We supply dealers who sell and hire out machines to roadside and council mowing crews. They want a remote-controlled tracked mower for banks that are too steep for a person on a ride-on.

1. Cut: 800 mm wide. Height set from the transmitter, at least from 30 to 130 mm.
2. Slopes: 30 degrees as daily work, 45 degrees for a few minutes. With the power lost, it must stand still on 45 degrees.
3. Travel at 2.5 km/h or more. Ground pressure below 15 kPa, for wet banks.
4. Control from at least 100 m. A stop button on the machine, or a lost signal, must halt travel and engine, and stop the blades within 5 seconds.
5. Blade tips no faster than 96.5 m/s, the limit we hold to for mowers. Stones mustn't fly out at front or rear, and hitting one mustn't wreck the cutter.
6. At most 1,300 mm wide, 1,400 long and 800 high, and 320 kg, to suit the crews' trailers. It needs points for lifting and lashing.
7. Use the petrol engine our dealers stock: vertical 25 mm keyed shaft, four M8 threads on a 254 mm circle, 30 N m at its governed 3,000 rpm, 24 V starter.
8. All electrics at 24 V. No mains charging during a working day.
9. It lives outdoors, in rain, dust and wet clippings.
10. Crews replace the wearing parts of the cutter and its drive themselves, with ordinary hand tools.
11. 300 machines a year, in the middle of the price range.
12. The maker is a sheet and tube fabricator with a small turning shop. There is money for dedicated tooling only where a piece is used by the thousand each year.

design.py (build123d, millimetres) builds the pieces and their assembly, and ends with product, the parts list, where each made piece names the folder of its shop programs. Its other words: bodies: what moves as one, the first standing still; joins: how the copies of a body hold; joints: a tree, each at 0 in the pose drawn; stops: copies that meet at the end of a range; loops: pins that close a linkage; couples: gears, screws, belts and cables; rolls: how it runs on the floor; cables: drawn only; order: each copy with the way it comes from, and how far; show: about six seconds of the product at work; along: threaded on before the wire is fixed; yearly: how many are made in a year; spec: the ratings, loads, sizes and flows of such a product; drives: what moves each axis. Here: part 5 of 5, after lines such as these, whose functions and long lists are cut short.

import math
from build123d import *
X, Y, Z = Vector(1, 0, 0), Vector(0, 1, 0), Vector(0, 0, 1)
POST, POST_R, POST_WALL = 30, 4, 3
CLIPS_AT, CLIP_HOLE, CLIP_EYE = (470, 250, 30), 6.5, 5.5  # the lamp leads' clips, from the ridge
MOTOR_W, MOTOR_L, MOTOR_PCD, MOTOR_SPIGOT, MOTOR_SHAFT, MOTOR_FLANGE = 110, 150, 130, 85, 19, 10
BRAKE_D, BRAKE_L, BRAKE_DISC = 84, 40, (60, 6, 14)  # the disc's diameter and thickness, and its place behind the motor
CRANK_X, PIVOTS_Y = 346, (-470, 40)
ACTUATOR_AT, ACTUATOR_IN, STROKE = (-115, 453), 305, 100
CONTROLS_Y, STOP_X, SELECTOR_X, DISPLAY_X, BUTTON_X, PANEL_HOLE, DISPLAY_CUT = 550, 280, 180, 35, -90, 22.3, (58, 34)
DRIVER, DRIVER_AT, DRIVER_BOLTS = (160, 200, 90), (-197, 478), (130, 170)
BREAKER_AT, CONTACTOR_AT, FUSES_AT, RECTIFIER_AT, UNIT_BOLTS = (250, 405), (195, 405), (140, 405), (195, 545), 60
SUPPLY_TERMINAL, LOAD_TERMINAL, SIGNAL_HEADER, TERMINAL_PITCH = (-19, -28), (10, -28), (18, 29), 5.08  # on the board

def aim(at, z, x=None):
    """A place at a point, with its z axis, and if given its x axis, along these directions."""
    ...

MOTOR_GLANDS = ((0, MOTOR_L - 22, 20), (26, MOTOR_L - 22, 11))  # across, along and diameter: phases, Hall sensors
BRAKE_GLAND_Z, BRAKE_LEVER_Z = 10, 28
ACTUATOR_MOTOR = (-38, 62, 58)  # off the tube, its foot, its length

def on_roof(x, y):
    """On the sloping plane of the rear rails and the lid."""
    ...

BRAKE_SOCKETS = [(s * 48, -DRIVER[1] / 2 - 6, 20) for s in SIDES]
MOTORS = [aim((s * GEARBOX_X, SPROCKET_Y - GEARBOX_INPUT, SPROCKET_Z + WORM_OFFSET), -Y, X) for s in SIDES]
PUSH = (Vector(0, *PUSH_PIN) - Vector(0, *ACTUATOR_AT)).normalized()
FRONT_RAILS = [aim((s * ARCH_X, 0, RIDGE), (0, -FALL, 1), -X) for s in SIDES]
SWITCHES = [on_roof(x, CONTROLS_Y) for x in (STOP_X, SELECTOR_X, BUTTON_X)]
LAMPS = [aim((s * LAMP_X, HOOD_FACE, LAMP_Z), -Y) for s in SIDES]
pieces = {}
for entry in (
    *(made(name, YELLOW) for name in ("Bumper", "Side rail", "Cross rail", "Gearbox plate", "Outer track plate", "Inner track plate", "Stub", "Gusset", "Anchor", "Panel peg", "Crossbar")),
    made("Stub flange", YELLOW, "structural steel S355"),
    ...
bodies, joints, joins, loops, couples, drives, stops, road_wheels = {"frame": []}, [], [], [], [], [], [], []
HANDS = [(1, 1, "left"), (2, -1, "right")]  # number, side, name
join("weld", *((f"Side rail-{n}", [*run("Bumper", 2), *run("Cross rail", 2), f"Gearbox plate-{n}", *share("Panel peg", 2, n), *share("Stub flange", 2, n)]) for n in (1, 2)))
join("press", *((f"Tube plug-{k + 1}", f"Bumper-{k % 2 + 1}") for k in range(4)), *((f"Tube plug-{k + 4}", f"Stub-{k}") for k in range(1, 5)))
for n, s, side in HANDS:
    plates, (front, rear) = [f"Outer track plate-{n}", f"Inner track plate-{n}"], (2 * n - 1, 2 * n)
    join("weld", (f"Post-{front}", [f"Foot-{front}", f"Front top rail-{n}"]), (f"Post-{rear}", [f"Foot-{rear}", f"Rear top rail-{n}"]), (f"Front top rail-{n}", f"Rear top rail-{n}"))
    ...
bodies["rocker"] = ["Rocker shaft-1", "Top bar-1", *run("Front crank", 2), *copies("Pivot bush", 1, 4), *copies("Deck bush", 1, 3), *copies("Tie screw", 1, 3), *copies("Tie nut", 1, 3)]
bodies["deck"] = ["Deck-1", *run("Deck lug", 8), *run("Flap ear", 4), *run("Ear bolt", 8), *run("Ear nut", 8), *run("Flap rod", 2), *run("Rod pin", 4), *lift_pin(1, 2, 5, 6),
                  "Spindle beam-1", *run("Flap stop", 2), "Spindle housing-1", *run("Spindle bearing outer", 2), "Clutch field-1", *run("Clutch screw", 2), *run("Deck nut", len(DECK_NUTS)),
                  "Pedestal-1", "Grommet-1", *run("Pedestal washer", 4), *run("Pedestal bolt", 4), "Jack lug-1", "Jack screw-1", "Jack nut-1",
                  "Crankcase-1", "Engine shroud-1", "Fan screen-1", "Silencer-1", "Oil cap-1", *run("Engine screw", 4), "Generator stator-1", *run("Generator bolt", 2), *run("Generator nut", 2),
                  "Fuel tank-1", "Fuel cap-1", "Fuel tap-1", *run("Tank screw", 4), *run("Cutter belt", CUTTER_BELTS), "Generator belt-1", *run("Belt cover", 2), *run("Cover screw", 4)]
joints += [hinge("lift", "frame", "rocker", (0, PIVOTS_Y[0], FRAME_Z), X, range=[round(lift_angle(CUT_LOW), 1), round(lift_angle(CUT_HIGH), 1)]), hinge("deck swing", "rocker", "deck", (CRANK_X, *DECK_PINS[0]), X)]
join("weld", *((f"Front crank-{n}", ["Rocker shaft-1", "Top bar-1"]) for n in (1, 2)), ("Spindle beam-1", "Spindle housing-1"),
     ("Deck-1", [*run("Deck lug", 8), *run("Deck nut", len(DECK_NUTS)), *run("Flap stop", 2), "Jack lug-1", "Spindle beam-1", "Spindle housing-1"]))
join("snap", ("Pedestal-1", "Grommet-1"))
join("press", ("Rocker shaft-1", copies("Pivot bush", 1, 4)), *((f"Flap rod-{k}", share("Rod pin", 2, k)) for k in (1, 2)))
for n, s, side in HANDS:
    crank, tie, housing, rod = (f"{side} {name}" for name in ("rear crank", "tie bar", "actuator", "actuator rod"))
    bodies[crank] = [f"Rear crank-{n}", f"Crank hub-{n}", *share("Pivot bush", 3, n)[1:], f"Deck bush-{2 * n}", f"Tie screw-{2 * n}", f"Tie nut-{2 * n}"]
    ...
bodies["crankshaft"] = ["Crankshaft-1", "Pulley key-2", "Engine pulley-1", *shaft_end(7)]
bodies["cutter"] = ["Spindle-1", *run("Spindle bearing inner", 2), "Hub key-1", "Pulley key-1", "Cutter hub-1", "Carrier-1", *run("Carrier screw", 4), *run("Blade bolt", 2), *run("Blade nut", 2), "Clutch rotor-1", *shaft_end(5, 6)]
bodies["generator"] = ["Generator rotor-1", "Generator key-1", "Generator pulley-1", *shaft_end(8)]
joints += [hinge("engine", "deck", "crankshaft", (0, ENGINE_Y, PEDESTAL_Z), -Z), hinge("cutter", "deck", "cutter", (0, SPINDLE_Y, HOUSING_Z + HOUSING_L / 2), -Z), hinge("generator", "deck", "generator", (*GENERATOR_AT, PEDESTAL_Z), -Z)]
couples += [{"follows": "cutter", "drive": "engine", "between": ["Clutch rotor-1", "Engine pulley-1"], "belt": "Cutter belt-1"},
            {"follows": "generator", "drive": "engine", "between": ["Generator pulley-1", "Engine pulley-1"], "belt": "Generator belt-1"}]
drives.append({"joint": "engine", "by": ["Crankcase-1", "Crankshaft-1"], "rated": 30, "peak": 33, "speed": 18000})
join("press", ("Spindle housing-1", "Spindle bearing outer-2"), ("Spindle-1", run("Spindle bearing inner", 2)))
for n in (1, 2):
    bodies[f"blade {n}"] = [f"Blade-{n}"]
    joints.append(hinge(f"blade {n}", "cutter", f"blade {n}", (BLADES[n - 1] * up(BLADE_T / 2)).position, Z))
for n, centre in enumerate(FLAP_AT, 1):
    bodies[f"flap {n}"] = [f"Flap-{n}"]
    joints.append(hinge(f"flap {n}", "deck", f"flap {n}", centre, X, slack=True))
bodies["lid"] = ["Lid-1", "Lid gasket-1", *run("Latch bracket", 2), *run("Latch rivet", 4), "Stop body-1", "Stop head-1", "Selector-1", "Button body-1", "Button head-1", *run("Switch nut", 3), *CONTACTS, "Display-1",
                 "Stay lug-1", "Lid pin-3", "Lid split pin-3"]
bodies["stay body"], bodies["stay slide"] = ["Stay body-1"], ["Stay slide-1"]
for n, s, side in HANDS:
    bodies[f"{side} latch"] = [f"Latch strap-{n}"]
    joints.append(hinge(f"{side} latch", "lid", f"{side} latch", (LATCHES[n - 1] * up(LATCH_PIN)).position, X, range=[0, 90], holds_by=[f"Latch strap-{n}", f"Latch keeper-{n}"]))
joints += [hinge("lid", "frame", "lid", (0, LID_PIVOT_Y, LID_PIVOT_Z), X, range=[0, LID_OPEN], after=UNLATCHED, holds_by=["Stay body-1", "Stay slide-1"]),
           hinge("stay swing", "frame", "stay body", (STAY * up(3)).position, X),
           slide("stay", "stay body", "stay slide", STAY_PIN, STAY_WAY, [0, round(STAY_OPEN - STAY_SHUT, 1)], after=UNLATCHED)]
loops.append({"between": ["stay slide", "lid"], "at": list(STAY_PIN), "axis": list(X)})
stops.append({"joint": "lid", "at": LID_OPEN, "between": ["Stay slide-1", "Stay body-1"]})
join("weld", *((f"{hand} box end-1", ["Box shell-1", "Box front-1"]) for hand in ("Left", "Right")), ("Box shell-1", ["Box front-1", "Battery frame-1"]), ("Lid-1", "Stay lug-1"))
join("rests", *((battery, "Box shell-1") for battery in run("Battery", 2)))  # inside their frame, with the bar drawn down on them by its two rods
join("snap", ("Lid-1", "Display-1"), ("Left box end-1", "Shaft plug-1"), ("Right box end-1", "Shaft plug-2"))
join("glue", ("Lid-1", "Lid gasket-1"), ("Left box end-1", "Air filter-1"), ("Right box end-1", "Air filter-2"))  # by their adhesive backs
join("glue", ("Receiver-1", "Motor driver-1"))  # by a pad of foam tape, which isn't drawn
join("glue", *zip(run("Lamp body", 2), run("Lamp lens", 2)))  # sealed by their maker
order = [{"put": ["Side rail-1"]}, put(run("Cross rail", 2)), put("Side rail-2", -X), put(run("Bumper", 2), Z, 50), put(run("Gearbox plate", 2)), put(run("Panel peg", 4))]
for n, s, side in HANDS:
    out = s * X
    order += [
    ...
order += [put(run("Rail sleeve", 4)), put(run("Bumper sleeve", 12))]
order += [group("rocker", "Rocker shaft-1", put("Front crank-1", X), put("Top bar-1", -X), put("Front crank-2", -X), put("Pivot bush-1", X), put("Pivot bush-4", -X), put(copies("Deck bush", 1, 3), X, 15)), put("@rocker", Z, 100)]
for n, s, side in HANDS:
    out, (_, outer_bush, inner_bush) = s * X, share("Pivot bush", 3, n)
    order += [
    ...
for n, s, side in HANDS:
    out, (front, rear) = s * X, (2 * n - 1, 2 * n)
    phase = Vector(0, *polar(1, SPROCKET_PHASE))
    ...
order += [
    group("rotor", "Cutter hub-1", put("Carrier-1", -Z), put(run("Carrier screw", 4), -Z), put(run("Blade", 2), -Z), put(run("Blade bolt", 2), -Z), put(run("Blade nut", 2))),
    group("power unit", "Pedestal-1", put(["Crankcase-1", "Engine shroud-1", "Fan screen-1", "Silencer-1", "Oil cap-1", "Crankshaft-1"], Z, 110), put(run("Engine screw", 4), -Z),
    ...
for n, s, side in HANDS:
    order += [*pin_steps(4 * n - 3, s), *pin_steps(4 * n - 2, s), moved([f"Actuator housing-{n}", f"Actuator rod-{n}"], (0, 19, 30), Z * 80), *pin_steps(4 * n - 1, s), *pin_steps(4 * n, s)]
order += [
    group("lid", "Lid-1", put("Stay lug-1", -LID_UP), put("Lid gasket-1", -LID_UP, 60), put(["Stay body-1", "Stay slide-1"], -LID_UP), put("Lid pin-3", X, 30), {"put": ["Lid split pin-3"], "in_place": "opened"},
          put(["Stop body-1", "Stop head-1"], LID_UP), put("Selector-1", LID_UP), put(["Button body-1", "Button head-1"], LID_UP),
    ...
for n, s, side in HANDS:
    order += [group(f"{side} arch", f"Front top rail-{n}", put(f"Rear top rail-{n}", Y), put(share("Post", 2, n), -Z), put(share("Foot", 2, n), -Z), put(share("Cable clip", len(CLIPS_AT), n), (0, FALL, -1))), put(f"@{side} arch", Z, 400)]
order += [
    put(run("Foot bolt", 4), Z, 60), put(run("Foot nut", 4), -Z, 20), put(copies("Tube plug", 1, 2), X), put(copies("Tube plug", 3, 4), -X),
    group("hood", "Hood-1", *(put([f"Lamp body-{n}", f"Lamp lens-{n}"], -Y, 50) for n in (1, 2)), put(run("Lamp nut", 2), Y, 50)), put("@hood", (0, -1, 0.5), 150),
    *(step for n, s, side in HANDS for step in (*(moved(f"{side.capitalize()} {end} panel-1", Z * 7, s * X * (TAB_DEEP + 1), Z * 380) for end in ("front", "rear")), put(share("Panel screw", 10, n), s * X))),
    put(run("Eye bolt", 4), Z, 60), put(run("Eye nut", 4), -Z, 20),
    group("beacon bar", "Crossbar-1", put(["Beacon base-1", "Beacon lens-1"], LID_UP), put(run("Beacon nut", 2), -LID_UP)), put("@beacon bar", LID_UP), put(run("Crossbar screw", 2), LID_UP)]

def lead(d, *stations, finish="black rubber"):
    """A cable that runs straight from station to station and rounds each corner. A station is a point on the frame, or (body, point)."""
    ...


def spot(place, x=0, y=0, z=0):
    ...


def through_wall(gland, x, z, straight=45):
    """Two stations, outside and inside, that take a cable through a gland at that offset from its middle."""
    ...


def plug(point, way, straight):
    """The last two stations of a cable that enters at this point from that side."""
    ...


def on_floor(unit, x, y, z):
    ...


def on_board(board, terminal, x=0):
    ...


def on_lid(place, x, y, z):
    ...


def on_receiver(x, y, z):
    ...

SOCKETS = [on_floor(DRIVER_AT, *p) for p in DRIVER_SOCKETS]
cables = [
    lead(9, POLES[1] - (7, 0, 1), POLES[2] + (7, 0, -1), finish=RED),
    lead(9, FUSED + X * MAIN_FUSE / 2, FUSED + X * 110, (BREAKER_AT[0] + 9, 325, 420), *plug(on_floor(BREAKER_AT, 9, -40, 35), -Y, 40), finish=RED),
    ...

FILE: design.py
for n, s, side in HANDS:
    (phases, sensors), board = (spot(MOTORS[n - 1], x, MOTOR_W / 2 + 14, z) for x, z, _ in MOTOR_GLANDS), n - 1
    actuator, brake = aim((s * CRANK_X, *ACTUATOR_AT), PUSH, X.cross(PUSH)), on_floor(DRIVER_AT, *BRAKE_SOCKETS[n - 1])
    cables += [
        lead(12, *plug(phases, Z, 45)[::-1], *through_wall(n - 1, -3 * s, -3, 52), *([(200, 310, 440)] if s > 0 else []), (SOCKETS[5 * (n - 1)].X, 310, 440), *plug(SOCKETS[5 * (n - 1)], -Y, 62)),
        lead(5, *plug(sensors, Z, 55)[::-1], *through_wall(n - 1, 7 * s, 1, 26), (s * 262, 306, 510), *([(235, 296, 465), (-100, 296, 465)] if s > 0 else []), (SOCKETS[3 * n - 2].X, 300, 450), *plug(SOCKETS[3 * n - 2], -Y, 72)),
        lead(4, *plug(spot(MOTORS[n - 1], 0, BRAKE_D / 2 + 10, MOTOR_L + BRAKE_GLAND_Z), Z, 35)[::-1], (s * 300, 130, 545), *through_wall(n - 1, 7 * s, -5.5, 22), (s * 270, 302, 500), (s * 270, 294, brake.Z),
             *plug(brake, -Y, 78 if s > 0 else 40)),
        lead(6, (f"{side} actuator", spot(actuator, ACTUATOR_MOTOR[0], 0, 22)), (f"{side} actuator", spot(actuator, ACTUATOR_MOTOR[0], 0, -25)), (s * 365, -20, 490), (s * 365, 40, 600), (s * 320, 190, 600),
             *through_wall(n - 1, 0, 7.5, 30), (-135 + 18 * s, 351 - 15 * s, 520), *plug(on_board(0, LOAD_TERMINAL, 5 * s), -Y, 24)),
        lead(5, *plug(LAMPS[n - 1].position + (0, 35, 26), Z, 35)[::-1], *(spot(FRONT_RAILS[n - 1], 0, y, -POST / 2 - CLIP_EYE) for y in (CLIPS_AT[0] + 50, 5)), (s * 300, 150, 620),
             *through_wall(n + 1, -2, 8, 30), (101, FUSES_AT[1] - 8 - 12 * s, 598), *plug(on_floor(FUSES_AT, -17, -8 - 12 * s, 14), -X, 22)),
        lead(5, *plug(on_floor(FUSES_AT, 6 * s, -40, 14), -Y, 25 + 10 * n)[::-1], (60, 338 - 8 * n, 392), (-60, 333 - 3 * n, 444 + 8 * n), *plug(on_board(board, SUPPLY_TERMINAL), -Y, 36 + 6 * n)),
        lead(2.5, *plug(on_board(board, SIGNAL_HEADER), Z, 28)[::-1], *plug(on_receiver(3 + 6 * s, 19, 8), Z, 34))]
DISPLAY = on_roof(DISPLAY_X, CONTROLS_Y)
cables += [  # the lid's conduit loops over the hinge
    lead(8, *plug(on_floor(FUSES_AT, 0, 32, 26), Z, 120)[::-1], (200, 410, 500), (200, 300, 500), (205, 305, 600), on_lid(SWITCHES[0], -25, -140, -25), on_lid(SWITCHES[0], 0, -70, -38), on_lid(SWITCHES[0], 0, -19, -38), finish="black plastic"),
    lead(4, on_lid(SWITCHES[0], -10, 0, -38), on_lid(SWITCHES[1], 10, 0, -38)),
    lead(4, on_lid(SWITCHES[1], -10, 0, -38), on_lid(DISPLAY, 70, 0, -38), on_lid(DISPLAY, 50, 0, -12), on_lid(DISPLAY, DISPLAY_CUT[0] / 2, 10, -12)),
    lead(4, on_lid(SWITCHES[1], -10, -12, -42), on_lid(SWITCHES[2], 10, -12, -42))]

product = {
    "name": "Radio-controlled tracked slope mower, 800 mm cut",
    "yearly": 300,
    "pieces": pieces,
    "bodies": bodies,
    "joins": joins,
    "joints": joints,
    "stops": stops,
    "loops": loops,
    "couples": couples,
    "drives": drives,
    "rolls": {"along": [0, -1, 0], "wheels": road_wheels, "driven_by": "left wheel 1"},  # the wheels run on the tracks, which the sprockets drive
    "cables": cables,
    "order": order,
    "show": [{"move": {"left actuator": -60, "engine": 1080}, "seconds": 1.5}, {"light": True, "seconds": 0.2}, {"move": {"left track": 360, "right track": 360, "engine": 3600}, "seconds": 3, "steady": True}, {"move": {"left actuator": 30, "engine": 4680}, "seconds": 1.5}],
    "spec": {"grams": 265000, "size": [1166, 1230, 718], "volts": 24},
}
